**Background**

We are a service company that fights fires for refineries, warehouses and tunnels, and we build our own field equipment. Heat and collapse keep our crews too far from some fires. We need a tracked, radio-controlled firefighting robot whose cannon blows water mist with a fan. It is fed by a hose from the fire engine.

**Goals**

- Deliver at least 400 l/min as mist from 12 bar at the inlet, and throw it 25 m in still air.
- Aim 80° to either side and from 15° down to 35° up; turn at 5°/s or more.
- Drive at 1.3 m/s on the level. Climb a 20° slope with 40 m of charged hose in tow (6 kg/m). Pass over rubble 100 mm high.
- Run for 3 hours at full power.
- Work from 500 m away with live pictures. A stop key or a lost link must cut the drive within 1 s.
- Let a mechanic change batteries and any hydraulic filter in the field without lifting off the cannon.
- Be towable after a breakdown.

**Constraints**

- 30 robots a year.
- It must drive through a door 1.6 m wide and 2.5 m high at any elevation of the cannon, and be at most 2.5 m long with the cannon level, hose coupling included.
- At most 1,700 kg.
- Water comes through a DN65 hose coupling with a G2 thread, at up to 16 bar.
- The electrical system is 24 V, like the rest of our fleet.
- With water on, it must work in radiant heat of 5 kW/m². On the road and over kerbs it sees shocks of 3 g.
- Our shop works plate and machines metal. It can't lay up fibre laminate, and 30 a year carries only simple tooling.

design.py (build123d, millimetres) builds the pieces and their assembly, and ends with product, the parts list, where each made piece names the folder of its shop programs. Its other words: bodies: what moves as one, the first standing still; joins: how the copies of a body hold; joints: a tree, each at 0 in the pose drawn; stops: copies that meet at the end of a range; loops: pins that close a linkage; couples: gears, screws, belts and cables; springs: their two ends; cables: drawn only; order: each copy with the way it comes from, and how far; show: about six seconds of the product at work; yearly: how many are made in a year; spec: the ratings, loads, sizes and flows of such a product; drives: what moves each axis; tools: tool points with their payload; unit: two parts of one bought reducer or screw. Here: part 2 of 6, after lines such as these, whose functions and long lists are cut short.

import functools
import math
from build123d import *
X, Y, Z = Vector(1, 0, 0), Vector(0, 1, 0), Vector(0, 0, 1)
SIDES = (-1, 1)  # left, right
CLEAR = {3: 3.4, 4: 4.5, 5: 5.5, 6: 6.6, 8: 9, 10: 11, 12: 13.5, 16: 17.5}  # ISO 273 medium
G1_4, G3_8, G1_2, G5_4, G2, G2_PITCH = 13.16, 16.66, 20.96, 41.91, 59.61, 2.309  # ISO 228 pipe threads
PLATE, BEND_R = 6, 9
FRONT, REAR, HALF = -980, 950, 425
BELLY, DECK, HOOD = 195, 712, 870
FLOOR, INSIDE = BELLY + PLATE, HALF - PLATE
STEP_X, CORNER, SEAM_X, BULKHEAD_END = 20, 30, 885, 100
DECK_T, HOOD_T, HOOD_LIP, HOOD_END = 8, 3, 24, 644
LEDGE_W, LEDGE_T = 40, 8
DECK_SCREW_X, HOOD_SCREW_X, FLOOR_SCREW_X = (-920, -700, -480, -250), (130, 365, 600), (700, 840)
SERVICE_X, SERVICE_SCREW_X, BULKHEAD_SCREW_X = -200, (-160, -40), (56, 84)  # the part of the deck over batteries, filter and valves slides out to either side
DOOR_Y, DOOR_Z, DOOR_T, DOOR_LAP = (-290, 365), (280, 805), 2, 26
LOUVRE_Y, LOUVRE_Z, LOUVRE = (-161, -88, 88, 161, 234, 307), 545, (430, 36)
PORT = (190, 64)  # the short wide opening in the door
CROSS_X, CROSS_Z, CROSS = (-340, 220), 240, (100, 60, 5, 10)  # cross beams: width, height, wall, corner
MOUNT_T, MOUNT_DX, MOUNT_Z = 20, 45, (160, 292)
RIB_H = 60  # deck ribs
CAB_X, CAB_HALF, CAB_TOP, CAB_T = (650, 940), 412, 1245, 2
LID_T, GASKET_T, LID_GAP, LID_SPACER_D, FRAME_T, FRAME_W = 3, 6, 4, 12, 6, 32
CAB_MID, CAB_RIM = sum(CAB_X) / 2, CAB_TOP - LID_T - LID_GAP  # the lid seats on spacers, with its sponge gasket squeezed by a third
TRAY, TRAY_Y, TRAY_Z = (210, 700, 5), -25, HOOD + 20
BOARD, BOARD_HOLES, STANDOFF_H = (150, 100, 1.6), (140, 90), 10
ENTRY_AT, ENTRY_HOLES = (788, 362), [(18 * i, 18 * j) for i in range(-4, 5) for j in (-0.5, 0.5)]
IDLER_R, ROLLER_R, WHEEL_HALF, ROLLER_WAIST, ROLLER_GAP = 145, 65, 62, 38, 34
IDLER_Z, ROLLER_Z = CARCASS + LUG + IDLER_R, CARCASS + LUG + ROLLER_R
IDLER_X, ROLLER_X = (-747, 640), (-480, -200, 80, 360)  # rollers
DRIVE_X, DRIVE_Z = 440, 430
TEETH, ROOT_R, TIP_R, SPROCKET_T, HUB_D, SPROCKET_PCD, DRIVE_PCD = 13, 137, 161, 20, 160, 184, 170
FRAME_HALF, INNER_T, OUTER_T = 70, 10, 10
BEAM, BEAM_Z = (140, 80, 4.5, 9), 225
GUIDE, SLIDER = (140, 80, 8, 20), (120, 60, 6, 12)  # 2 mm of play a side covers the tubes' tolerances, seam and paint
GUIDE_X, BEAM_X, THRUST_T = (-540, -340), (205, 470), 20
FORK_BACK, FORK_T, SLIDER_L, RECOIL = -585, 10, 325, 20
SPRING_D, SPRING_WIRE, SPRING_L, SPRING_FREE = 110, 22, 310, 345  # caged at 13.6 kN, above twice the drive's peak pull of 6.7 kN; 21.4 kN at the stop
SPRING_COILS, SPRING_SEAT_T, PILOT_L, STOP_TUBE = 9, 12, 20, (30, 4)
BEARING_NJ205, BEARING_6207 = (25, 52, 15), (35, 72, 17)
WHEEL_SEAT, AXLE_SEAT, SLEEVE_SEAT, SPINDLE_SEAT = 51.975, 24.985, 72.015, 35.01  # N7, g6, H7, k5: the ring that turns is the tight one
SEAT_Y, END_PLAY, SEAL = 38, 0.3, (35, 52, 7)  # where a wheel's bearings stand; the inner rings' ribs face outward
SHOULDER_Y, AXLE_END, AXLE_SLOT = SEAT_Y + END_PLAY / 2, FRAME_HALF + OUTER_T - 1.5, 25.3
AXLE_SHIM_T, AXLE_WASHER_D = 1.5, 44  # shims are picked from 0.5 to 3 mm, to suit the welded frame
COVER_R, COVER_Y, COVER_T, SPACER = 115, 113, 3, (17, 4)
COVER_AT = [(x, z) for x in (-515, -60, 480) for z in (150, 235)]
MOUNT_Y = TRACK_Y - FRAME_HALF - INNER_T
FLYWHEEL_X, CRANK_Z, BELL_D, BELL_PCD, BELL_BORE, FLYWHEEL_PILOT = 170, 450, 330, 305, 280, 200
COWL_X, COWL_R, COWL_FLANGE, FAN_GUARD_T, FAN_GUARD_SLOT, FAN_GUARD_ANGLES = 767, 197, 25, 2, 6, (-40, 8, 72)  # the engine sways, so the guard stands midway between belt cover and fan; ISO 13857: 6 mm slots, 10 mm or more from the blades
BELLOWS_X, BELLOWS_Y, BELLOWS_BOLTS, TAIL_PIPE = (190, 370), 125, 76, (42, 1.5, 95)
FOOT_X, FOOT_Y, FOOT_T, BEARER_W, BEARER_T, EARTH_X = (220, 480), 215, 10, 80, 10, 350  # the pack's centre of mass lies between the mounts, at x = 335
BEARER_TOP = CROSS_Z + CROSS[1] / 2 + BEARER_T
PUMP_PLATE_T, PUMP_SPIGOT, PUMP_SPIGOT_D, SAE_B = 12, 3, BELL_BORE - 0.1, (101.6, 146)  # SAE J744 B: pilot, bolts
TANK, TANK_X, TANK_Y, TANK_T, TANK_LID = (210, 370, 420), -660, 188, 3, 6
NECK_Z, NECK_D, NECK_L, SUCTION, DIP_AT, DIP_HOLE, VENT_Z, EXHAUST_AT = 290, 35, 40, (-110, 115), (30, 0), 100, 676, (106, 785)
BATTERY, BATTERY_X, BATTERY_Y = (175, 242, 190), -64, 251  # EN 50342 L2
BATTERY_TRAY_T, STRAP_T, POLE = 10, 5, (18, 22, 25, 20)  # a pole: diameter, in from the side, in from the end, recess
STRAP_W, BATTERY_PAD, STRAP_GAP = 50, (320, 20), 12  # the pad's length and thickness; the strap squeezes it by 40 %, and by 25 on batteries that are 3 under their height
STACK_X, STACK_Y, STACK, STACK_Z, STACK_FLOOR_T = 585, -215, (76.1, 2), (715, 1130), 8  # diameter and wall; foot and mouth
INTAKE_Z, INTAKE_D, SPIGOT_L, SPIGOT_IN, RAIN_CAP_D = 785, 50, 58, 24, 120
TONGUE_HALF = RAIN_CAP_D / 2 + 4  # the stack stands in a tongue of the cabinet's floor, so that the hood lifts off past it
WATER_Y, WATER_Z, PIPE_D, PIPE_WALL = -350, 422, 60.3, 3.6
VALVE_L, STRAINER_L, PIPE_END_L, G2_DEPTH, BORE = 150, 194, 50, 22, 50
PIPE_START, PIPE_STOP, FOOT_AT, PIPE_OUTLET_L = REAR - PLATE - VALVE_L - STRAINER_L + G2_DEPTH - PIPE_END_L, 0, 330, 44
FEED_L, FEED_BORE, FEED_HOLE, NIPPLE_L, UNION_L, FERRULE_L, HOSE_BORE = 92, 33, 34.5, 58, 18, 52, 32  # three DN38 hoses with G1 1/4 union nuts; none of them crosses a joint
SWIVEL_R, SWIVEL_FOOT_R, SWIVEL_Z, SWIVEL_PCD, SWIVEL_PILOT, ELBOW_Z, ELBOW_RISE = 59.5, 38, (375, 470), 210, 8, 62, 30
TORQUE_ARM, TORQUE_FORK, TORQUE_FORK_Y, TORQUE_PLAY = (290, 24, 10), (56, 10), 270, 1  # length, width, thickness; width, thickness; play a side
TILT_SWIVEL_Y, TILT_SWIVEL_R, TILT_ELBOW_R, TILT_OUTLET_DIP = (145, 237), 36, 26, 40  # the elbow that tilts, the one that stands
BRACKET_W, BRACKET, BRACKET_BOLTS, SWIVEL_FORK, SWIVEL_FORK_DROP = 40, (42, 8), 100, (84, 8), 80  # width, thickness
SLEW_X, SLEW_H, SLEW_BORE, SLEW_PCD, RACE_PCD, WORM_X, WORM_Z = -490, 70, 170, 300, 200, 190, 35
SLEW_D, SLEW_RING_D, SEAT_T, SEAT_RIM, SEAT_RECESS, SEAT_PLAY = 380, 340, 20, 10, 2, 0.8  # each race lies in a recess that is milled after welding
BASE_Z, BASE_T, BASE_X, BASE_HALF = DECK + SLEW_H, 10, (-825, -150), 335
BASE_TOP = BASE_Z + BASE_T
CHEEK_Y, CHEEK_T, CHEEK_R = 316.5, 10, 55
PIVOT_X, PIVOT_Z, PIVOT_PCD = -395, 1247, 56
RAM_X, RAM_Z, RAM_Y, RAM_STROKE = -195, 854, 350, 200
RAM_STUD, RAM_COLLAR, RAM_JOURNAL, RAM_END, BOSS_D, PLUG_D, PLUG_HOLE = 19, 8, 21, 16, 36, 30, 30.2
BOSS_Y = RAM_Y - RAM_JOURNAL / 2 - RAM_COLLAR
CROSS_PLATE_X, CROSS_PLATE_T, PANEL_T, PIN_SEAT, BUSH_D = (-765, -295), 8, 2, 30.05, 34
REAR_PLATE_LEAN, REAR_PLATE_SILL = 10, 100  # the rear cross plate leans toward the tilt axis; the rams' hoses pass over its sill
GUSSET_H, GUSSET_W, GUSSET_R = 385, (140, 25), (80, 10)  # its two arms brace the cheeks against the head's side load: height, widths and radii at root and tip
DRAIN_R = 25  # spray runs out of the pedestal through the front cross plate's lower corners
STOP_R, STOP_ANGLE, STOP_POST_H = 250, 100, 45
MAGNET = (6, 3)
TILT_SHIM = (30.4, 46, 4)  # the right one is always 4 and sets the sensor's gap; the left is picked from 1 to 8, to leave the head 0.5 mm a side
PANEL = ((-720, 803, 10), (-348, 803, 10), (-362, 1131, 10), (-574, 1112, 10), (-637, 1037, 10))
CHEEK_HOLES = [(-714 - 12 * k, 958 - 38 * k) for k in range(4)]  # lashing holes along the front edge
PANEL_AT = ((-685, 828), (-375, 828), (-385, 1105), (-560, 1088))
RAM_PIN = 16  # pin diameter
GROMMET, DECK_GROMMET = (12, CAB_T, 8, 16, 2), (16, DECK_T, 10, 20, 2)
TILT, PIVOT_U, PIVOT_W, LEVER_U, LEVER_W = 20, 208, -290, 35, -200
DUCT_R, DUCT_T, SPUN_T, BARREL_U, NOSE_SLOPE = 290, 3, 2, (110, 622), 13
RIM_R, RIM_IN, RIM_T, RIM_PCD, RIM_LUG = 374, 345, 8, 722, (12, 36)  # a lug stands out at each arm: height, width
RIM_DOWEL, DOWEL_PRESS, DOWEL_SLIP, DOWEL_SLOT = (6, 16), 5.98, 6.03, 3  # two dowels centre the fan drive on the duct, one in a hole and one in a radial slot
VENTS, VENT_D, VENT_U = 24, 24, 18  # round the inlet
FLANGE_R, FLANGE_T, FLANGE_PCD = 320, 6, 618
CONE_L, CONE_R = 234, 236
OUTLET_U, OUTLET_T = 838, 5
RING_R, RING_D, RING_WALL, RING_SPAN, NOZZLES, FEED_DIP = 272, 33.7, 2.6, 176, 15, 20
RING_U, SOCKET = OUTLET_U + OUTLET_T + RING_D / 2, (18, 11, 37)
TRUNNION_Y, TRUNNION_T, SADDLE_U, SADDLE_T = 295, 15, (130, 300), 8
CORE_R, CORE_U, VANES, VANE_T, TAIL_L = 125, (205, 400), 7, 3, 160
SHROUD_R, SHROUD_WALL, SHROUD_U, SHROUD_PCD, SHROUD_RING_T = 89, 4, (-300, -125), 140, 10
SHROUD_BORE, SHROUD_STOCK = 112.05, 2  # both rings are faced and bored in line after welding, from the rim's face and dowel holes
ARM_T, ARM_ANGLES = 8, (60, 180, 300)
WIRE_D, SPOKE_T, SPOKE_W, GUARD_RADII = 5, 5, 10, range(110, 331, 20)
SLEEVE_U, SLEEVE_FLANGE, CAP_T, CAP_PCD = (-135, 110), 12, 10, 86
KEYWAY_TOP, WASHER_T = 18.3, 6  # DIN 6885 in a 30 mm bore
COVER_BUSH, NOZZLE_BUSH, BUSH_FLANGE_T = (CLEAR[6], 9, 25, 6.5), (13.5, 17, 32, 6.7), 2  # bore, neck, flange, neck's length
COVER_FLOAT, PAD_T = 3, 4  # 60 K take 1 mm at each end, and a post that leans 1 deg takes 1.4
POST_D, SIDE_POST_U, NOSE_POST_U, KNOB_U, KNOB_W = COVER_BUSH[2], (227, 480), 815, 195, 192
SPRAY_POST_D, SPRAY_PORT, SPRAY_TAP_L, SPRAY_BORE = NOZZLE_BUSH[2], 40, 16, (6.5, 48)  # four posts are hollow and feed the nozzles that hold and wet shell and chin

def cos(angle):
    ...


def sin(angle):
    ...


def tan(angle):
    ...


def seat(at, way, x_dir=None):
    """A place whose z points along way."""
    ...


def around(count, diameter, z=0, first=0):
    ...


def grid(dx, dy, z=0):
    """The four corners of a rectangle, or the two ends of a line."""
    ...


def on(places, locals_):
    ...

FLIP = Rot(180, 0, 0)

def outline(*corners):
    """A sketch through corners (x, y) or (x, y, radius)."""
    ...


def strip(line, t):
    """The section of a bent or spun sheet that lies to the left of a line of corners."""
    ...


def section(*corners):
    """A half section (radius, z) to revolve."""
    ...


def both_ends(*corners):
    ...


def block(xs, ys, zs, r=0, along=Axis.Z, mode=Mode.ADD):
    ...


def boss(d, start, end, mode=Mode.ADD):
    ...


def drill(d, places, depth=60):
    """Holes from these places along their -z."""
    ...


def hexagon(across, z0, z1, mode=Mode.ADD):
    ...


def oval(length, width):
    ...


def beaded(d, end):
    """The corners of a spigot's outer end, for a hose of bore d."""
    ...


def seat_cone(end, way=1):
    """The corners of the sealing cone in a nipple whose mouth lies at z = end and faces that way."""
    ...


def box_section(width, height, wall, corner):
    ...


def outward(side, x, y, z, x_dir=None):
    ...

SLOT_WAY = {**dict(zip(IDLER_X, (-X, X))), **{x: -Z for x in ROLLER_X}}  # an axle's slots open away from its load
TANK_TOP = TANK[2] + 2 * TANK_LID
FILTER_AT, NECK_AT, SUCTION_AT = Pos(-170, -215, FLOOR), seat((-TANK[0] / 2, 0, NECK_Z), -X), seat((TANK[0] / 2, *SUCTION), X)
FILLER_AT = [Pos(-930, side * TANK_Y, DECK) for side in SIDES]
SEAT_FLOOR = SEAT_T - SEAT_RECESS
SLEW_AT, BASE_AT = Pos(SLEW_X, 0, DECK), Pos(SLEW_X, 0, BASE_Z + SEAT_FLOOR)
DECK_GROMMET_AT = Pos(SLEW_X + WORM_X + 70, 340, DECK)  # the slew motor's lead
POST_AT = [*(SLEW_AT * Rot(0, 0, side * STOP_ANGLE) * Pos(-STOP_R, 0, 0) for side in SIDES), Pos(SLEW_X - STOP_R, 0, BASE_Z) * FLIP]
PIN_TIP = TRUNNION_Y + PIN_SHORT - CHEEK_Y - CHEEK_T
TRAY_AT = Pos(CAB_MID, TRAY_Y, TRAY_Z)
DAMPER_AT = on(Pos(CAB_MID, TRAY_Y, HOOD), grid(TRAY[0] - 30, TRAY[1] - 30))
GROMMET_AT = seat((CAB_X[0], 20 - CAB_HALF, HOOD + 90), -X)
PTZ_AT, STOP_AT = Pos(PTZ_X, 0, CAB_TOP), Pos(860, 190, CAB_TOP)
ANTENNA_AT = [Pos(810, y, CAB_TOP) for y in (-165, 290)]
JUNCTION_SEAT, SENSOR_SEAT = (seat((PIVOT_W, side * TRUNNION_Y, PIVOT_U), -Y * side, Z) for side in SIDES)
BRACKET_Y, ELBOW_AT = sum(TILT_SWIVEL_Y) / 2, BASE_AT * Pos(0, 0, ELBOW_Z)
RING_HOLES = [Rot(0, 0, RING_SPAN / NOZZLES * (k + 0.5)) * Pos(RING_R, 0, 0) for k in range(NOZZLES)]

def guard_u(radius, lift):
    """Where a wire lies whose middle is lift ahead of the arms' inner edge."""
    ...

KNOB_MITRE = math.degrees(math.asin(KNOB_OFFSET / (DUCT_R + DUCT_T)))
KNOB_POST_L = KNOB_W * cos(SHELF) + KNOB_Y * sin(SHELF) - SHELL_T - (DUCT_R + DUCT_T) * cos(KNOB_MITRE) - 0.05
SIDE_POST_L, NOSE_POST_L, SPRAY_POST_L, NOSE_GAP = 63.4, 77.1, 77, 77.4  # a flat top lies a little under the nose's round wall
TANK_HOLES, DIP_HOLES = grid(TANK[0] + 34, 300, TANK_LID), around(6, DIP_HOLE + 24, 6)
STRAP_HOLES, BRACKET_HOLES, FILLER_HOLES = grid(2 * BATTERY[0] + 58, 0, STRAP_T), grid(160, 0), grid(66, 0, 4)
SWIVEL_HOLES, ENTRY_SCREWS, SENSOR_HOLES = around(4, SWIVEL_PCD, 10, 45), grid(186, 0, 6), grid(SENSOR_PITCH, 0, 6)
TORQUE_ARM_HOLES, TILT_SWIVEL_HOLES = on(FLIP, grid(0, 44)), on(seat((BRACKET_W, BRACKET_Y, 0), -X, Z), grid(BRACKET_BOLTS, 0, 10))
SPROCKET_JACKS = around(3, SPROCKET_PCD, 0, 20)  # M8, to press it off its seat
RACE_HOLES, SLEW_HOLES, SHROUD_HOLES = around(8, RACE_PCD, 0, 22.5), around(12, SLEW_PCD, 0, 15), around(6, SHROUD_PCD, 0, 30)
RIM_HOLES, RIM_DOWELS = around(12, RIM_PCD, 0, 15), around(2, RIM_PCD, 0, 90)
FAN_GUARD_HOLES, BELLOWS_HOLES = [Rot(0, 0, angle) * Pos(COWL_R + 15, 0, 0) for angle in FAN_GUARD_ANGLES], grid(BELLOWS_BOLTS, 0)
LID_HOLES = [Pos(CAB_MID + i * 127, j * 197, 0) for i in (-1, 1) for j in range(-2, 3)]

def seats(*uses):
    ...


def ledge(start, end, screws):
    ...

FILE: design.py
def make_hood_ledge():
    return ledge(BULKHEAD_END + 10, SEAM_X - 10, HOOD_SCREW_X + FLOOR_SCREW_X)


def make_cross_beam():
    with BuildPart() as beam:
        extrude(Plane.XZ * box_section(*CROSS), MOUNT_Y - MOUNT_T, both=True)
        drill(13, grid(0, 2 * FOOT_Y, CROSS[1] / 2), CROSS[2])  # for the engine mounts' studs
    return beam.part


def make_mount_plate():
    with BuildPart() as plate:
        block((-MOUNT_DX - 30, MOUNT_DX + 30), (-MOUNT_T / 2, MOUNT_T / 2), (MOUNT_Z[0] - 25, MOUNT_Z[1] + 25), 15, Axis.Y)
        drill(16, [outward(1, i * MOUNT_DX, MOUNT_T / 2, z) for i in SIDES for z in MOUNT_Z])
        drill(18, [outward(1, 0, MOUNT_T / 2, CROSS_Z)])  # vents the beam
    return plate.part


def make_engine_bearer():  # lies on the rear cross beam and stands on the belly
    heel = FOOT_X[1] + 65
    with BuildPart() as bearer:
        extrude(Plane.XZ * strip([(heel, FLOOR), (heel, BEARER_TOP, 2.5 * BEARER_T), (FOOT_X[0] - 35, BEARER_TOP)], BEARER_T), BEARER_W / 2, both=True)
        drill(10, [Pos(x, 0, BEARER_TOP) for x in FOOT_X], BEARER_T)
        drill(8, [Pos(EARTH_X, 0, BEARER_TOP)], BEARER_T)
    return bearer.part


def make_deck():
    with BuildPart() as deck:
        block((FRONT, SERVICE_X - 1), (-HALF, HALF), (DECK - DECK_T, DECK), 4)
        drill(SLEW_D + 2 * SEAT_RIM + 0.4, [SLEW_AT])
        drill(CLEAR[8], seats("deck"))
        drill(50, FILLER_AT)
        drill(5, seats("fillers"))
        drill(PLUG_HOLE, POST_AT[:2])
        drill(DECK_GROMMET[0] + 0.1, [DECK_GROMMET_AT])
    return deck.part


def slew_seat(race, holes):
    """A thick ring that is let into a plate; the race lies on z = 0."""
    with BuildPart() as seat_:
        ring(SLEW_BORE / 2, race / 2 + SEAT_RIM, -SEAT_FLOOR, SEAT_RECESS)
        drill(race + SEAT_PLAY, [Pos(0, 0, SEAT_RECESS)], SEAT_RECESS)
        for d, places in holes:
            drill(d, places)
    return seat_.part


def make_deck_seat():
    return slew_seat(SLEW_D, [(CLEAR[12], RACE_HOLES)])


def make_service_deck():
    with BuildPart() as deck:
        block((SERVICE_X, STEP_X - 1), (-HALF, HALF), (DECK - DECK_T, DECK), 4)
        drill(CLEAR[8], seats("service deck"))
    return deck.part


def make_deck_rib():
    reach = INSIDE - LEDGE_W - 10
    with BuildPart() as rib:
        extrude(Plane.YZ * outline((-reach, 0), (-reach, -20), (-150, -RIB_H, 50), (150, -RIB_H, 50), (reach, -20), (reach, 0)), DECK_T / 2, both=True)
        drill(22, [seat((DECK_T, side * TANK_Y, VENT_Z - 4 - DECK + DECK_T), X) for side in SIDES])  # the tanks' vent hoses and sender leads pass
    return rib.part


def make_hood():
    top, half = HOOD - PLATE + HOOD_T, HALF + HOOD_T + 4
    with BuildPart() as hood:
        line = [(half, top - HOOD_LIP), (half, top, 2 * HOOD_T + 0.5), (-half, top, 2 * HOOD_T + 0.5), (-half, top - HOOD_LIP)]
        extrude(Plane.YZ.offset(STEP_X) * strip(line, HOOD_T), HOOD_END - STEP_X)
        drill(CLEAR[8], seats("hood"), HOOD_T)
        block((STACK_X - TONGUE_HALF - 2, HOOD_END + 20), (STACK_Y - TONGUE_HALF - 2, STACK_Y + TONGUE_HALF + 2), (top - HOOD_T, top), 14, mode=Mode.SUBTRACT)  # round the stack's tongue
    return hood.part


def make_rear_door():
    with BuildPart() as door:
        block((REAR, REAR + DOOR_T), DOOR_Y, DOOR_Z, 12, Axis.X)
        with BuildSketch(Plane.YZ.offset(REAR)):
            with Locations(*[(y, LOUVRE_Z) for y in LOUVRE_Y]):
                SlotOverall(*LOUVRE, rotation=90)
            with Locations((0, LOUVRE_Z)):
                SlotOverall(*PORT, rotation=90)
        extrude(amount=DOOR_T, mode=Mode.SUBTRACT)
        drill(CLEAR[6], seats("door"))
    return door.part


# ---------------------------------------------------------------- cabinet
def make_cabinet_floor():
    edge, half, corner = REAR + 4, HALF + 4, CORNER - 3
    with BuildPart() as floor:
        extrude(Plane.XY.offset(HOOD - PLATE) * outline((HOOD_END + 2, -half, 4), (edge - corner, -half, 15), (edge, corner - half, 15), (edge, half - corner, 15), (edge - corner, half, 15), (HOOD_END + 2, half, 4)), PLATE)
        block((STACK_X - TONGUE_HALF, HOOD_END + 20), (STACK_Y - TONGUE_HALF, STACK_Y + TONGUE_HALF), (HOOD - PLATE, HOOD), 12)
        drill(STACK[0] + 0.2, [Pos(STACK_X, STACK_Y, HOOD)])
        drill(CLEAR[8], seats("cabinet"))
        drill(6, DAMPER_AT)
        drill(5, seats("cable entry"))
        block((ENTRY_AT[0] - 81, ENTRY_AT[0] + 81), (ENTRY_AT[1] - 17, ENTRY_AT[1] + 17), (HOOD - PLATE, HOOD), 4, mode=Mode.SUBTRACT)
        drill(7, [Pos(CAB_X[0] + 12, 60 - CAB_HALF, HOOD)])  # drain
    return floor.part


def make_cabinet_wall():
    front, rear = CAB_X[0] + CAB_T, CAB_X[1]
    with BuildPart() as wall:
        extrude(Plane.XY.offset(HOOD) * strip([(front, -CAB_HALF), (rear, -CAB_HALF, 2 * CAB_T), (rear, CAB_HALF, 2 * CAB_T), (front, CAB_HALF)], CAB_T), CAB_RIM - HOOD)
    return wall.part


def make_cabinet_front():
    with BuildPart() as front:
        block((CAB_X[0], CAB_X[0] + CAB_T), (-CAB_HALF, CAB_HALF), (HOOD, CAB_RIM))
        drill(GROMMET[0] + 0.1, [GROMMET_AT])  # lead of the water pressure sender
    return front.part


def cabinet_rim(inset, z, t, hole):
    """The frame and its gasket: a ring with holes over the floor's screws."""
    with BuildPart() as rim:
        block((CAB_X[0] + inset, CAB_X[1] - inset), (inset - CAB_HALF, CAB_HALF - inset), (z - t, z), 4)
        block((CAB_X[0] + CAB_T + FRAME_W, CAB_X[1] - CAB_T - FRAME_W), (CAB_T + FRAME_W - CAB_HALF, CAB_HALF - CAB_T - FRAME_W), (z - t, z), 4, mode=Mode.SUBTRACT)
        drill(15, [Pos(p.position.X, p.position.Y, z) for p in seats("cabinet")])
        drill(hole, on(Pos(0, 0, z), LID_HOLES))
    return rim.part


def make_cabinet_frame():
    return cabinet_rim(CAB_T + 0.1, CAB_RIM, FRAME_T, 6)


def make_lid_gasket():
    return cabinet_rim(0, CAB_RIM + GASKET_T, GASKET_T, LID_SPACER_D + 0.5)


def make_lid_spacer():
    return make_annulus(CLEAR[6], LID_SPACER_D, LID_GAP)


def make_cabinet_lid():
    with BuildPart() as lid:
        block(CAB_X, (-CAB_HALF, CAB_HALF), (CAB_TOP - LID_T, CAB_TOP), 4)
        drill(CLEAR[6], seats("lid", "camera head"))
        drill(30, [PTZ_AT])
        drill(22.3, [STOP_AT])  # IEC 60947-5-1 panel hole
        drill(CLEAR[12], ANTENNA_AT)
    return lid.part


def make_tray():
    local = lambda places: on(TRAY_AT.inverse(), places)
    with BuildPart() as tray:
        block((-TRAY[0] / 2, TRAY[0] / 2), (-TRAY[1] / 2, TRAY[1] / 2), (0, TRAY[2]), 8)
        drill(CLEAR[6], local(seats("tray")))
        drill(5, local(seats("modules")))
        drill(3, local(seats("board")))
    return tray.part


def make_stop_board():
    with BuildPart() as board:
        block((-BOARD[0] / 2, BOARD[0] / 2), (-BOARD[1] / 2, BOARD[1] / 2), (0, BOARD[2]))
        drill(3.2, grid(*BOARD_HOLES, BOARD[2]))
    return board.part


# ---------------------------------------------------------------- track units
BEAM_TOP = BEAM_Z + BEAM[1] / 2
PLATE_FOOT = [(GUIDE_X[0], BEAM_TOP), (GUIDE_X[0], 80, 15), (ROLLER_X[-1] + 60, 80, 30), (IDLER_X[1] + 50, 150, 30), (IDLER_X[1] + 50, BEAM_TOP - 40, 20)]
AXLES = [(IDLER_X[1], IDLER_Z), *((x, ROLLER_Z) for x in ROLLER_X)]
MOUNT_BOLTS = [(x + i * MOUNT_DX, z) for x in CROSS_X for i in SIDES for z in MOUNT_Z]


def axle_slots(*axles):
    """Each axle's end lies in the closed end of a slot."""
    with BuildSketch() as slots:
        for x, z in axles:
            with Locations(Pos(x, z) * Rot(0, 0, math.degrees(math.atan2(SLOT_WAY[x].Z, SLOT_WAY[x].X))) * Pos(30, 0)):
                SlotCenterToCenter(60, AXLE_SLOT)
    return slots.sketch


def make_outer_track_plate():
    with BuildPart() as plate:
        with BuildSketch(Plane.XZ):
            add(outline(*PLATE_FOOT, (IDLER_X[1], BEAM_TOP, 20)))
            add(axle_slots(*AXLES), mode=Mode.SUBTRACT)
            with Locations(*[p for p in MOUNT_BOLTS if p[1] < BEAM_TOP]):
                Circle(15, mode=Mode.SUBTRACT)  # the frame's bolts pass
            with Locations(*COVER_AT):
                Circle(4, mode=Mode.SUBTRACT)
        extrude(amount=OUTER_T / 2, both=True)
    return plate.part


def make_inner_track_plate():
    ear, lug, reach = 108, MOUNT_Z[1] + 25, MOUNT_DX + 30
    apex = DRIVE_Z + 2 * ear
    flank = lambda z: (apex - z) * tan(30)
    with BuildPart() as plate:
        with BuildSketch(Plane.XZ):
            add(outline(*PLATE_FOOT[:-1], (IDLER_X[1] + 50, apex - (IDLER_X[1] + 50 - DRIVE_X) / tan(30), 30), (DRIVE_X, apex, ear), (DRIVE_X - flank(lug), lug, 20), (CROSS_X[1] - reach, lug, 15),
                        (CROSS_X[1] - reach, BEAM_TOP, 10), (CROSS_X[0] + reach, BEAM_TOP, 10), (CROSS_X[0] + reach, lug, 15), (CROSS_X[0] - reach, lug, 15), (CROSS_X[0] - reach, BEAM_TOP, 10)))
            add(axle_slots(*AXLES), mode=Mode.SUBTRACT)
            with Locations(*MOUNT_BOLTS):
                Circle(CLEAR[16] / 2, mode=Mode.SUBTRACT)
            with Locations((DRIVE_X, DRIVE_Z)):
                Circle(70.3, mode=Mode.SUBTRACT)
                with PolarLocations(DRIVE_PCD / 2, 8, 22.5):
                    Circle(6.5, mode=Mode.SUBTRACT)
        extrude(amount=INNER_T / 2, both=True)
    return plate.part


def box_tube(sizes, length):
    with BuildPart() as tube:
        extrude(Plane.YZ * box_section(*sizes), length)
    return tube.part


def make_track_beam():
    return box_tube(BEAM, BEAM_X[1] - BEAM_X[0])


def make_fork_guide():
    return box_tube(GUIDE, GUIDE_X[1] - GUIDE_X[0])


def make_fork_slider():
    return box_tube(SLIDER, SLIDER_L)


def make_slider_plate():
    with BuildPart() as plate:
        block((-FORK_T, 0), (-SLIDER[0] / 2, SLIDER[0] / 2), (-SLIDER[1] / 2, SLIDER[1] / 2), SLIDER[3], Axis.X)
        drill(40, [seat((0, 0, 0), X)])  # the rod's front nuts pass
    return plate.part


def make_thrust_plate():
    with BuildPart() as plate:
        block((-THRUST_T, 0), (-FRAME_HALF, FRAME_HALF), (-BEAM[1] / 2, BEAM[1] / 2), BEAM[3], Axis.X)
        drill(20, [seat((0, 0, 0), X)])
    return plate.part


def make_fork_back():
    with BuildPart() as back:
        block((-FORK_T, 0), (-FRAME_HALF, FRAME_HALF), (-50, 50))
        drill(11, [seat((0, 40, -17), X)])  # drain
    return back.part


def make_fork_leg():
    nose = IDLER_X[0] - 35
    with BuildPart() as leg:
        extrude(Plane.XZ * outline((FORK_BACK, BEAM_Z - 50), (FORK_BACK, BEAM_Z + 50), (FORK_BACK - 60, BEAM_Z + 50, 40), (nose, IDLER_Z + 30, 25), (nose, IDLER_Z - 35, 25)), OUTER_T / 2, both=True)
        extrude(Plane.XZ * axle_slots((IDLER_X[0], IDLER_Z)), OUTER_T / 2, both=True, mode=Mode.SUBTRACT)
    return leg.part


def make_recoil_spring():  # the room that its coils take
    with BuildPart() as spring:
        revolve(section((SPRING_D / 2 - SPRING_WIRE, 0), (SPRING_D / 2, 0), (SPRING_D / 2, SPRING_L), (SPRING_D / 2 - SPRING_WIRE, SPRING_L)), Axis.Z)
    return spring.part


def spring_seat(bore):
    r, pilot = SPRING_D / 2, SPRING_D / 2 - SPRING_WIRE - 1
    with BuildPart() as seat_:
        revolve(section((bore / 2, -PILOT_L), (pilot - 1, -PILOT_L), (pilot, 1 - PILOT_L), (pilot, 0), (r, 0), (r, SPRING_SEAT_T - 1), (r - 1, SPRING_SEAT_T), (bore / 2, SPRING_SEAT_T)), Axis.Z)
    return seat_.part


def make_spring_seat():  # screwed on the rod
    return spring_seat(20)


def make_sliding_seat():
    return spring_seat(20.5)


def make_stop_tube():  # welded to the spring seat, round the rod; it ends the recoil
    with BuildPart() as tube:
        ring(STOP_TUBE[0] / 2 - STOP_TUBE[1], STOP_TUBE[0] / 2, 0, SPRING_L - 2 * PILOT_L - RECOIL)
    return tube.part


def wheel_bore():
    """The bore of a wheel's upper half: a seat for the bearing and its seal, and the shoulder."""
    r = WHEEL_SEAT / 2
    return [(r + 0.6, WHEEL_HALF), (r, WHEEL_HALF - 1), (r, SEAT_Y), (22, SEAT_Y)]


def make_roller():
    with BuildPart() as roller:
        revolve(section(*both_ends((ROLLER_WAIST, ROLLER_GAP), (ROLLER_R, ROLLER_GAP), (ROLLER_R, WHEEL_HALF - 2), (ROLLER_R - 2, WHEEL_HALF), *wheel_bore())), Axis.Z)
    return roller.part


IDLER_WEB = [(118, 12), (118, 27), (106, 27), (103, 6, 6), (43, 6, 8), (40, WHEEL_HALF)]  # the faces that stay as cast


def make_idler():
    with BuildPart() as idler:
        revolve(section(*both_ends((IDLER_R, 10), (IDLER_R - 2, 12), *IDLER_WEB, *wheel_bore())), Axis.Z)
    return idler.part


def make_axle():
    r = AXLE_SEAT / 2
    with BuildPart() as axle:
        revolve(section(*both_ends((15, SHOULDER_Y), (r, SHOULDER_Y), (r, AXLE_END - 1), (r - 0.6, AXLE_END), (0, AXLE_END))), Axis.Z)
        drill(12, [Pos(0, 0, AXLE_END), Pos(0, 0, -AXLE_END) * FLIP], 32)
    return axle.part


def make_axle_shim():  # pushed in beside the collar once the wheel is in its slots
    r = AXLE_WASHER_D / 2
    with BuildPart() as shim:
        block((4 - r, r + 6), (-r, r), (0, AXLE_SHIM_T), 4)
        with BuildSketch():
            with Locations((-r / 2, 0)):
                SlotCenterToCenter(r, AXLE_SLOT)
        extrude(amount=AXLE_SHIM_T, mode=Mode.SUBTRACT)
    return shim.part


def make_axle_washer():
    return make_annulus(CLEAR[12], AXLE_WASHER_D, WASHER_T)


def make_seal_collar():
    length, r = FRAME_HALF - AXLE_SHIM_T - SHOULDER_Y - BEARING_NJ205[2], SEAL[0] / 2
    with BuildPart() as collar:
        revolve(section((12.55, 0), (16, 0), (r, 2), (r, length - 0.5), (r - 0.5, length), (12.55, length)), Axis.Z)
    return collar.part


def make_sprocket():
    with BuildPart() as sprocket:
        with BuildSketch():
            Circle(ROOT_R)
            with PolarLocations(0, TEETH):
                add(outline((ROOT_R - 3, -16), (TIP_R, -6, 4), (TIP_R, 6, 4), (ROOT_R - 3, 16)))
        extrude(amount=SPROCKET_T / 2, both=True)
        drill(HUB_D + 0.2, [Pos(0, 0, SPROCKET_T)])
        drill(13, around(9, SPROCKET_PCD, SPROCKET_T))
        drill(8, on(Pos(0, 0, SPROCKET_T), SPROCKET_JACKS))
    return sprocket.part


def make_track_cover():
    with BuildPart() as cover:
        with BuildSketch(Plane.XZ):
            with Locations((sum(IDLER_X) / 2, IDLER_Z)):
                SlotCenterToCenter(IDLER_X[1] - IDLER_X[0], 2 * COVER_R)
            with Locations(*COVER_AT):
                Circle(CLEAR[8] / 2, mode=Mode.SUBTRACT)
        extrude(amount=COVER_T / 2, both=True)
    return cover.part


def make_cover_spacer():
    with BuildPart() as spacer:
        ring(SPACER[0] / 2 - SPACER[1], SPACER[0] / 2, 0, COVER_Y - FRAME_HALF - OUTER_T)
    return spacer.part


# ---------------------------------------------------------------- tanks and power pack
def make_tank_base():
    with BuildPart() as base:
        block((-TANK[0] / 2 - 30, TANK[0] / 2 + 30), (-TANK[1] / 2, TANK[1] / 2), (0, TANK_LID), 6)
        drill(CLEAR[6], TANK_HOLES)
        drill(G3_8, [Pos(0, 0, TANK_LID)])
    return base.part


def tank_wall(side, holes):
    x, y = side * TANK[0] / 2, side * TANK[1] / 2
    with BuildPart() as wall:
        extrude(Plane.XY.offset(TANK_LID) * strip([(side * TANK_T - x, -y), (x, -y, 2 * TANK_T), (x, y)], TANK_T), TANK[2])
        for place in holes:
            drill(40.2, [place], TANK_T)
    return wall.part


def make_tank_front():
    return tank_wall(-1, [NECK_AT])


def make_tank_back():
    return tank_wall(1, [])


def make_oil_tank_back():
    return tank_wall(1, [SUCTION_AT])


def make_tank_top():
    with BuildPart() as top:
        block((-TANK[0] / 2, TANK[0] / 2), (-TANK[1] / 2, TANK[1] / 2), (TANK_TOP - TANK_LID, TANK_TOP), 2)
        drill(DIP_HOLE, [Pos(*DIP_AT, TANK_TOP)])  # wide enough to clean the tank by hand
        drill(6, on(Pos(*DIP_AT, TANK_TOP), DIP_HOLES))
    return top.part


def make_tank_neck():
    with BuildPart() as neck:
        revolve(section((14, -5), (19.5, -5), (20, -4.5), (20, 0), (24, 0), (24, 3), (NECK_D / 2, 3), *beaded(NECK_D, NECK_L), (14, NECK_L)), Axis.Z)
    return neck.part


def make_battery_tray():
    with BuildPart() as tray:
        block((-BATTERY[0] - 42, BATTERY[0] + 42), (-BATTERY[1] / 2 - 12, BATTERY[1] / 2 + 12), (0, BATTERY_TRAY_T), 10)
        block((-BATTERY[0] - 0.3, BATTERY[0] + 0.3), (-BATTERY[1] / 2 - 0.3, BATTERY[1] / 2 + 0.3), (0, BATTERY_TRAY_T), 5, mode=Mode.SUBTRACT)
        drill(8, on(Pos(0, 0, BATTERY_TRAY_T), STRAP_HOLES))
    return tray.part

def make_battery_strap():
    x, toe, high, t = BATTERY[0] + 2 + STRAP_T, BATTERY[0] + 41, BATTERY[2] - BATTERY_TRAY_T + STRAP_GAP + STRAP_T, STRAP_T
    with BuildPart() as strap:
        extrude(Plane.XZ * strip([(toe, t), (x, t, t), (x, high, 2 * t), (-x, high, 2 * t), (-x, t, t), (-toe, t)], t), STRAP_W / 2, both=True)
        drill(CLEAR[8], STRAP_HOLES)
    return strap.part


def make_battery_pad():
    length, t = BATTERY_PAD
    with BuildPart() as pad:
        block((-length / 2, length / 2), (-STRAP_W / 2, STRAP_W / 2), (-t, 0), 4)
    return pad.part


def make_pump_plate():
    top = PUMP_PLATE_T + PUMP_SPIGOT
    with BuildPart() as plate:
        boss(BELL_D, (0, 0, 0), (0, 0, PUMP_PLATE_T))
        boss(PUMP_SPIGOT_D, (0, 0, 0), (0, 0, top))  # centres it in the flywheel housing
        drill(SAE_B[0] + 0.05, [Pos(0, 0, top)])
        drill(12, around(2, SAE_B[1], top))
        drill(CLEAR[10], around(8, BELL_PCD, top, 22.5))
    return plate.part


def make_fan_guard():  # one of two halves, on the cowl's mouth
    hub, pitch = 52, FAN_GUARD_SLOT + 3
    with BuildPart() as guard:
        with BuildSketch():
            Circle(COWL_R + COWL_FLANGE)
            Circle(hub, mode=Mode.SUBTRACT)
            split(bisect_by=Plane.YZ.offset(0.5))
            for r in range(hub + 14, COWL_R - 4, pitch):
                web = math.degrees(10 / r)
                for start in (-90, -30, 30):
                    SlotArc(CenterArc((0, 0), r, start + web, 60 - 2 * web), FAN_GUARD_SLOT, mode=Mode.SUBTRACT)
            with Locations(*FAN_GUARD_HOLES):
                Circle(CLEAR[5] / 2, mode=Mode.SUBTRACT)
        extrude(amount=FAN_GUARD_T / 2, both=True)
    return guard.part


def make_tail_pipe():
    with BuildPart() as pipe:
        ring(TAIL_PIPE[0] / 2 - TAIL_PIPE[1], TAIL_PIPE[0] / 2, -TAIL_PIPE[2], 0)
    return pipe.part


def make_intake_stack():
    with BuildPart() as stack:
        ring(STACK[0] / 2 - STACK[1], STACK[0] / 2, 0, STACK_Z[1] - STACK_Z[0])
        drill(INTAKE_D + 0.2, [seat((-STACK[0] / 2, 0, INTAKE_Z - STACK_Z[0]), -X)], STACK[0] / 2)
    return stack.part


def make_intake_floor():
    with BuildPart() as floor:
        boss(STACK[0] + 6, (0, 0, -STACK_FLOOR_T), (0, 0, 0))
        drill(G3_8, [Pos()])
    return floor.part


def make_intake_spigot():  # it reaches into the stack, so that water on the wall runs past it
    r = INTAKE_D / 2
    with BuildPart() as spigot:
        revolve(section((r - 3, 0), (r, 0), *beaded(INTAKE_D, SPIGOT_L), (r - 3, SPIGOT_L)), Axis.Z)
    return spigot.part


# ---------------------------------------------------------------- water pipework
NIPPLE_COLLAR, NIPPLE_OUT, NIPPLE_FLATS = 22, 50, 70


def make_inlet_nipple():
    r, inner = G2 / 2, -PLATE - G2_DEPTH + 2
    with BuildPart() as nipple:
        revolve(section((BORE / 2 - 1, inner), (r - 1.6, inner), (r, inner + 1.6), (r, -4), (r - 2, -4), (r - 2, 0), (38, 0), (38, NIPPLE_COLLAR - 3), (35, NIPPLE_COLLAR), (r - 2, NIPPLE_COLLAR),
                        (r - 2, NIPPLE_COLLAR + 4), (r, NIPPLE_COLLAR + 4), (r, NIPPLE_OUT - 1.6), (r - 1.6, NIPPLE_OUT), (BORE / 2 - 1, NIPPLE_OUT)), Axis.Z)
        for side in SIDES:
            block((-20, 20), (side * NIPPLE_FLATS / 2, side * 40), (0, NIPPLE_COLLAR), mode=Mode.SUBTRACT)  # spanner flats
    return nipple.part


def make_water_pipe():
    with BuildPart() as pipe:
        ring(PIPE_D / 2 - PIPE_WALL, PIPE_D / 2, PIPE_STOP - PIPE_START, 0)
    return pipe.part


def make_pipe_end():
    r, start = G2 / 2, PIPE_END_L - G2_DEPTH
    with BuildPart() as end:
        revolve(section((BORE / 2, 0), (PIPE_D / 2, 0), (PIPE_D / 2, start - 4), (r - 2, start - 4), (r - 2, start), (r, start), (r, PIPE_END_L - 1.6), (r - 1.6, PIPE_END_L), (BORE / 2, PIPE_END_L)), Axis.Z)
    return end.part


def make_pipe_outlet():
    r, start = G5_4 / 2, PIPE_OUTLET_L - UNION_L
    with BuildPart() as outlet:
        revolve(section((BORE / 2, 0), (PIPE_D / 2, 0), (PIPE_D / 2, start - 4), (r - 1.7, start - 4), (r - 1.7, start), (r, start), (r, PIPE_OUTLET_L - 1.6), (r - 1.6, PIPE_OUTLET_L),
                        *seat_cone(PIPE_OUTLET_L), (FEED_BORE / 2, start - 10)), Axis.Z)
    return outlet.part


def make_pipe_foot():
    with BuildPart() as foot:
        extrude(Plane.YZ * strip([(-PLATE / 2, WATER_Z - PIPE_D / 2 - FLOOR), (-PLATE / 2, 0, BEND_R + PLATE), (75, 0)], PLATE), 35, both=True)
        drill(CLEAR[6], on(Pos(0, 55, PLATE), grid(40, 0)))
    return foot.part


def make_torque_arm():
    (length, width, t), hub = TORQUE_ARM, SWIVEL_FOOT_R - 2
    half = [(hub, -hub, 20), (hub, 20, 40), (width / 2, 90, 60), (width / 2, length, 6)]
    with BuildPart() as arm:
        extrude(outline(*half, *[(-x, y, r) for x, y, r in half[::-1]]), -t)
        drill(CLEAR[10], on(TORQUE_ARM_HOLES, [FLIP]))
    return arm.part


def make_torque_fork():  # stands on the belly; the arm is free to slide and to rise in it
    (width, t), arm, gap = TORQUE_FORK, SWIVEL_Z[0] - FLOOR, TORQUE_ARM[1] / 2 + TORQUE_PLAY
    half = [(width / 2, 0, 0), (width / 2, arm + 25, 4), (gap + 6, arm + 25, 0), (gap, arm + 12, 0), (gap, arm - TORQUE_ARM[2] - 12, 3)]
    with BuildPart() as fork:
        extrude(Plane.XZ * outline(*half, *[(-x, z, r) for x, z, r in half[::-1]]), t / 2, both=True)
    return fork.part


def make_swivel_bracket():
    width, t = BRACKET
    with BuildPart() as bracket:
        block((BRACKET_W, BRACKET_W + t), (BRACKET_Y - width / 2, BRACKET_Y + width / 2), (SADDLE_U[0] + SADDLE_T - PIVOT_U, SADDLE_U[1] - PIVOT_U))
        drill(8, TILT_SWIVEL_HOLES)
    return bracket.part


def make_swivel_fork():  # on the right cheek, round the riser's ferrule: the swivel's friction doesn't bend the hose
    (width, t), reach = SWIVEL_FORK, CHEEK_Y - TILT_SWIVEL_Y[1]
    with BuildPart() as fork:
        with BuildSketch():
            add(outline((-22, -width / 2, 5), (reach, -width / 2), (reach, width / 2), (-22, width / 2, 5)))
            with Locations((-18, 0)):
                SlotCenterToCenter(44, 2 * (TILT_ELBOW_R + TORQUE_PLAY), mode=Mode.SUBTRACT)
        extrude(amount=t)
    return fork.part


# ---------------------------------------------------------------- pedestal
def make_pedestal_base():
    with BuildPart() as base:
        block(BASE_X, (-BASE_HALF, BASE_HALF), (BASE_Z, BASE_TOP), 12)
        drill(SLEW_RING_D + 2 * SEAT_RIM + 0.4, [BASE_AT])
        drill(PLUG_HOLE, POST_AT[2:])
    return base.part


def make_pedestal_seat():
    return slew_seat(SLEW_RING_D, [(CLEAR[12], SLEW_HOLES), (8, SWIVEL_HOLES)])


def make_cheek():
    with BuildPart() as cheek:
        with BuildSketch(Plane.XZ):
            add(outline((BASE_X[0] + 5, BASE_TOP), (BASE_X[1] - 10, BASE_TOP), (BASE_X[1] - 10, RAM_Z + 35, 25), (-245, RAM_Z + 50, 30), (PIVOT_X + CHEEK_R, PIVOT_Z + 10),
                        (PIVOT_X - 35, PIVOT_Z + 42), (-500, 1225, 60), (-660, 1040, 20), (-745, 1025, 20)))
            with Locations((PIVOT_X, PIVOT_Z)):
                Circle(CHEEK_R + 1)
                Circle(PIN_SEAT / 2, mode=Mode.SUBTRACT)
                with PolarLocations(PIVOT_PCD / 2, 4, 45):
                    Circle(4, mode=Mode.SUBTRACT)
            with Locations((RAM_X, RAM_Z)):
                Circle(PLUG_HOLE / 2, mode=Mode.SUBTRACT)
            with Locations(*PANEL_AT):
                Circle(2.5, mode=Mode.SUBTRACT)
            with Locations(*CHEEK_HOLES):
                Circle(9, mode=Mode.SUBTRACT)
        extrude(amount=CHEEK_T / 2, both=True)
    return cheek.part


def cross_plate(high):
    with BuildPart() as plate:
        block((-CROSS_PLATE_T / 2, CROSS_PLATE_T / 2), (-CHEEK_Y, CHEEK_Y), (0, high))
        block((-CROSS_PLATE_T, CROSS_PLATE_T), (45 - CHEEK_Y, CHEEK_Y - 45), (35, high - 35), 25, Axis.X, Mode.SUBTRACT)
    return plate.part


def make_front_cross_plate():
    with BuildPart() as plate:
        add(cross_plate(130))
        drill(2 * DRAIN_R, [seat((CROSS_PLATE_T / 2, side * CHEEK_Y, 0), X) for side in SIDES])
    return plate.part


def make_rear_cross_plate():
    (root, tip), (root_r, tip_r) = GUSSET_W, GUSSET_R
    half = [(CHEEK_Y, 0, 0), (CHEEK_Y, GUSSET_H, 0), (CHEEK_Y - tip, GUSSET_H, tip_r), (CHEEK_Y - root, REAR_PLATE_SILL, root_r)]
    with BuildPart() as plate:
        extrude(Plane.YZ * outline(*half, *[(-y, z, r) for y, z, r in half[::-1]]), CROSS_PLATE_T)
    return plate.part


def make_cheek_panel():
    with BuildPart() as panel:
        extrude(Plane.XZ * outline(*PANEL), PANEL_T / 2, both=True)
        drill(CLEAR[5], [outward(1, x, PANEL_T, z) for x, z in PANEL_AT])
    return panel.part


def make_tilt_pin():
    with BuildPart() as pin:
        revolve(section((0, PIN_TIP), (14, PIN_TIP), (14.98, PIN_TIP + 2), (14.98, 0), (38, 0), (38, 6), (37, 7), (0, 7)), Axis.Z)
        drill(CLEAR[8], around(4, PIVOT_PCD, 7, 45))
        drill(MAGNET[0] + 0.1, [Pos(0, 0, PIN_TIP) * FLIP], MAGNET[1])  # for the angle sensor's magnet
    return pin.part


def make_tilt_shim():
    return make_annulus(*TILT_SHIM)


def stud(d, length, relief, deep=1.4):
    """The corners of a threaded end that hangs below z = 0."""
    return [(0, -length), (d / 2 - 1.2, -length), (d / 2, 1.2 - length), (d / 2, -relief), (d / 2 - deep, -relief), (d / 2 - deep, 0)]


def make_ram_pin():
    """Screwed into a boss at z = 0; the cylinder's eye runs between its hexagon and a washer."""
    eye, r = RAM_COLLAR + RAM_JOURNAL, RAM_PIN / 2 - 0.02
    with BuildPart() as pin:
        revolve(section(*stud(16, RAM_STUD, 3), (r, 0), (r, eye), *[(radius, eye - z) for radius, z in stud(10, RAM_END, 3, 1.1)[::-1]]), Axis.Z)
        hexagon(24, 0, RAM_COLLAR)
    return pin.part


def ram_boss(face, t):
    """Welded into a plate of thickness t whose outside is that far from the middle; z = 0 takes the pin."""
    reach = BOSS_Y - face
    with BuildPart() as part:
        revolve(section((0, -reach - t), (PLUG_D / 2 - 1, -reach - t), (PLUG_D / 2, 1 - reach - t), (PLUG_D / 2, -reach), (BOSS_D / 2, -reach), (BOSS_D / 2, -1), (BOSS_D / 2 - 1, 0), (0, 0)), Axis.Z)
        drill(16, [Pos()])
    return part.part


def make_ram_foot_boss():
    return ram_boss(CHEEK_Y + CHEEK_T, CHEEK_T)


def make_ram_head_boss():
    return ram_boss(TRUNNION_Y + TRUNNION_T, TRUNNION_T)


def make_stop_post():
    with BuildPart() as post:
        boss(PLUG_D, (0, 0, -DECK_T), (0, 0, STOP_POST_H))
    return post.part


# ---------------------------------------------------------------- duct
def ring(inner, outer, z0, z1):
    revolve(section((inner, z0), (outer, z0), (outer, z1), (inner, z1)), Axis.Z)


def make_barrel():
    with BuildPart() as barrel:
        ring(DUCT_R, DUCT_R + DUCT_T, 0, BARREL_U[1] - BARREL_U[0])
    return barrel.part


# The inside of each spun piece, from its clamped face outward
BELL_L = BARREL_U[0] - SPUN_T
BELL_LINE = [(DUCT_R - 1, 0), (DUCT_R + 9, 0, 4), (DUCT_R + 9, 25, 60), (338, BELL_L, 8), (RIM_R, BELL_L)]
CONE_LINE = [(CONE_R - 8, 0), (CONE_R, 0, 4), (DUCT_R, CONE_L, 6), (FLANGE_R, CONE_L)]
TAIL_LINE = [(5, 0), (45, 0, 20), (CORE_R - SPUN_T, TAIL_L - 40, 100), (CORE_R - SPUN_T, TAIL_L)]
FAIRING_LINE = [(50.5, 0), (84, 0, 6), (CORE_R - SPUN_T, 130, 400), (CORE_R - SPUN_T, 222)]


def spinning(line):
    revolve(Plane.XZ * strip(line, -SPUN_T), Axis.Z)


def make_inlet_bell():
    with BuildPart() as bell:
        spinning(BELL_LINE)
        (r0, z0, _), (r1, z1, _) = BELL_LINE[2:4]
        flare, z = Vector(r1 - r0, 0, z1 - z0) / (z1 - z0), BELL_L - VENT_U
        drill(VENT_D, on(around(VENTS, 0), [seat(Vector(r0, 0, z0) + flare * (z - z0), flare.cross(Y), Y) * Pos(0, 0, 2)]), 8)
        drill(CLEAR[6], on(Pos(0, 0, BELL_L + SPUN_T), RIM_HOLES + RIM_DOWELS), 2 * SPUN_T)
    return bell.part


def make_outlet_cone():
    with BuildPart() as cone:
        spinning(CONE_LINE)
        drill(CLEAR[6], around(8, FLANGE_PCD, CONE_L, 22.5), SPUN_T)
    return cone.part


def make_tail_cone():
    with BuildPart() as cone:
        spinning(TAIL_LINE)
    return cone.part


def make_fairing():
    with BuildPart() as fairing:
        spinning(FAIRING_LINE)
        drill(CLEAR[8], SHROUD_HOLES, SPUN_T)
    return fairing.part


def make_barrel_flange():
    with BuildPart() as flange:
        ring(DUCT_R + DUCT_T + 0.2, FLANGE_R, -FLANGE_T, 0)
        drill(6, around(8, FLANGE_PCD, 0, 22.5))
    return flange.part


def make_inlet_flange():  # keeps the bell's lip round and flat; drilled after welding, from the barrel's bore
    with BuildPart() as flange:
        ring(RIM_IN + 3, RIM_R, -FLANGE_T, 0)
        drill(6, RIM_HOLES)
        drill(DOWEL_PRESS, RIM_DOWELS)
    return flange.part


def make_core_tube():
    with BuildPart() as tube:
        ring(CORE_R - SPUN_T, CORE_R, 0, CORE_U[1] - CORE_U[0])
    return tube.part


def make_guide_vane():
    knee, lead, turn = CORE_U[0] + 60, 50, 25
    with BuildPart() as vane:
        line = [(-VANE_T / 2, CORE_U[1] - 10), (-VANE_T / 2, knee, 6), (-VANE_T / 2 - lead * sin(turn), knee - lead * cos(turn))]
        extrude(Plane.YZ.offset(CORE_R + 0.05) * strip(line, VANE_T), DUCT_R - CORE_R - 0.2)
        block((DUCT_R - 3, DUCT_R), (-40, 40), (0, knee + 10), mode=Mode.SUBTRACT)
    return vane.part


def make_saddle():
    with BuildPart() as saddle:
        extrude(outline((-90, -TRUNNION_Y), (-90, TRUNNION_Y), (-270, TRUNNION_Y), (-335, 90, 100), (-335, -90, 100), (-270, -TRUNNION_Y)), SADDLE_T)
        drill(2 * (DUCT_R + DUCT_T) + 0.2, [Pos(0, 0, SADDLE_T)])
        drill(50, [Pos(-235, side * 240, SADDLE_T) for side in SIDES])
    return saddle.part


def make_trunnion_plate():
    end = SADDLE_U[1] + SADDLE_T + 10
    with BuildPart() as plate:
        with BuildSketch(Plane.XZ):
            add(outline((-90, SADDLE_U[0] - 10, 8), (-90, end, 8), (-280, end, 15), (PIVOT_W - 55, PIVOT_U + 25, 45), (PIVOT_W - 45, PIVOT_U - 45, 45), (LEVER_W - 22, LEVER_U - 16), (LEVER_W + 20, LEVER_U + 19)))
            with Locations((LEVER_W, LEVER_U)):
                Circle(26)
                Circle(PLUG_HOLE / 2, mode=Mode.SUBTRACT)
            with Locations((PIVOT_W, PIVOT_U)):
                Circle(BUSH_D / 2, mode=Mode.SUBTRACT)
            with Locations((-165, PIVOT_U + 10)):
                Circle(35, mode=Mode.SUBTRACT)
        extrude(amount=TRUNNION_T / 2, both=True)
        drill(5, on(SENSOR_SEAT, [Pos(0, 0, TRUNNION_Y + 10) * p for p in SENSOR_HOLES]))
    return plate.part


def make_outlet_plate():
    with BuildPart() as plate:
        ring(CONE_R + (BARREL_U[1] + CONE_L - OUTLET_U) * tan(NOSE_SLOPE) + SPUN_T + 0.15, RING_R + 22, 0, OUTLET_T)
        block((-RIM_R, 0), (-32, 32), (0, OUTLET_T), mode=Mode.SUBTRACT)
    return plate.part


def make_ring_half():
    with BuildPart() as half:
        with BuildSketch(Plane.XZ):
            with Locations((RING_R, 0)):
                Circle(RING_D / 2)
                Circle(RING_D / 2 - RING_WALL, mode=Mode.SUBTRACT)
        revolve(axis=Axis.Z, revolution_arc=RING_SPAN)
        drill(SOCKET[0] + 0.1, on(Pos(0, 0, RING_D), RING_HOLES), RING_D - 6)
    return half.part


def make_ring_feed():
    r, start = G5_4 / 2, UNION_L - FEED_L
    with BuildPart() as feed:
        revolve(section((0, 27), (26, 27), (28, 25), (28, start + 4), (r - 1.7, start + 4), (r - 1.7, start), (r, start), (r, 1.6 - FEED_L), (r - 1.6, -FEED_L), *seat_cone(-FEED_L, -1), (FEED_BORE / 2, 20), (0, 20)), Axis.Z)
        drill(FEED_HOLE, [seat((0, 30, 0), Y)])
    return feed.part


def make_nozzle_socket():
    with BuildPart() as socket:
        ring(G1_4 / 2, SOCKET[0] / 2, *SOCKET[1:])
    return socket.part


def shell_post(length, mitre=0):
    """Hangs under the shell, tapped at z = 0, and is welded to the duct at its foot."""
    with BuildPart() as post:
        boss(POST_D, (0, 0, 0), (0, 0, -length - POST_D))
        split(bisect_by=Plane((0, 0, -length), z_dir=(sin(mitre), 0, cos(mitre))))
        drill(6, [Pos()], 20)
    return post.part


def make_side_post():
    return shell_post(SIDE_POST_L)


def make_nose_post():
    return shell_post(NOSE_POST_L)


def make_spray_post():
    with BuildPart() as post:
        boss(SPRAY_POST_D, (0, 0, 0), (0, 0, -SPRAY_POST_L))
        drill(G1_4, [Pos()], SPRAY_TAP_L)
        drill(SPRAY_BORE[0], [Pos()], SPRAY_BORE[1])
        drill(10, [seat((SPRAY_POST_D / 2, 0, -SPRAY_PORT), X)], SPRAY_POST_D / 2)  # for the hose's stud
    return post.part


def make_knob_post():
    return shell_post(KNOB_POST_L, KNOB_MITRE)


def cover_bush(bore, neck, flange, length):
    """Stands on a post at z = 0, and takes the screw's force past the cover."""
    top = length + BUSH_FLANGE_T
    with BuildPart() as bush:
        revolve(section((bore / 2, 0), (neck / 2, 0), (neck / 2, length), (flange / 2, length), (flange / 2, top - 0.8), (flange / 2 - 0.8, top), (bore / 2, top)), Axis.Z)
    return bush.part


def make_cover_bush():
    return cover_bush(*COVER_BUSH)


def make_nozzle_bush():
    return cover_bush(*NOZZLE_BUSH)


def make_cover_pad():  # squeezed by 12 to 20 %
    return make_annulus(*COVER_BUSH[1:3], PAD_T)


def make_nozzle_pad():
    return make_annulus(*NOZZLE_BUSH[1:3], PAD_T)


# ---------------------------------------------------------------- fan drive and guard
def drilled_rim():
    with BuildPart() as rim:
        with BuildSketch():
            Circle(RIM_R)
            with Locations(*[Rot(0, 0, angle) * Pos(RIM_R, 0) for angle in ARM_ANGLES]):
                RectangleRounded(2 * RIM_LUG[0], RIM_LUG[1], 6)
            Circle(RIM_IN, mode=Mode.SUBTRACT)
        extrude(amount=-RIM_T)
        drill(CLEAR[6], RIM_HOLES)
        drill(DOWEL_SLIP, RIM_DOWELS)
    return rim.part


def make_rim():  # its holes and the slot are cut after welding
    with BuildPart() as rim:
        add(drilled_rim())
        extrude(RIM_DOWELS[0] * oval(DOWEL_SLIP + DOWEL_SLOT, DOWEL_SLIP), -RIM_T, mode=Mode.SUBTRACT)
    return rim.part


def make_motor_arm():
    with BuildPart() as arm:
        with BuildSketch(Plane.XZ):
            add(outline((SHROUD_R, SHROUD_U[1]), (RIM_IN, -RIM_T), (RIM_R - 2, -RIM_T), (RIM_R - 2, -RIM_T - 14, 8), (SHROUD_R + 14, SHROUD_U[0] + 4, 8), (SHROUD_R, SHROUD_U[0] + 4)))
            add(outline((SHROUD_R + 16, SHROUD_U[1] - 15, 8), (RIM_IN - 18, -RIM_T - 31, 4), (SHROUD_R + 16, SHROUD_U[0] + 36, 8)), mode=Mode.SUBTRACT)
        extrude(amount=ARM_T / 2, both=True)
    return arm.part


def make_shroud():
    with BuildPart() as shroud:
        ring(SHROUD_R - SHROUD_WALL, SHROUD_R, SHROUD_U[0] + 1, SHROUD_U[1] - 1)  # the rings stand proud of it
    return shroud.part


def make_shroud_ring():
    with BuildPart() as end:
        ring(SHROUD_BORE / 2, SHROUD_R - SHROUD_WALL - 0.2, -SHROUD_RING_T, 0)
        drill(8, SHROUD_HOLES)
    return end.part


def make_guard_ring(radius):
    with BuildPart() as wire:
        Torus(radius, WIRE_D / 2)
    return wire.part


def make_guard_spoke():
    toe = RIM_IN + 8
    with BuildPart() as spoke:
        extrude(Plane.XZ * outline((SHROUD_R, SHROUD_U[1]), (RIM_IN, -RIM_T), (toe, -RIM_T), (toe, guard_u(toe, -SPOKE_W), 3), (SHROUD_R, guard_u(SHROUD_R, -SPOKE_W))), SPOKE_T / 2, both=True)
    return spoke.part


SPINDLE_SEATS = (SLEEVE_U[0] + 20, SLEEVE_U[1] - 20)  # the bearings' inner faces
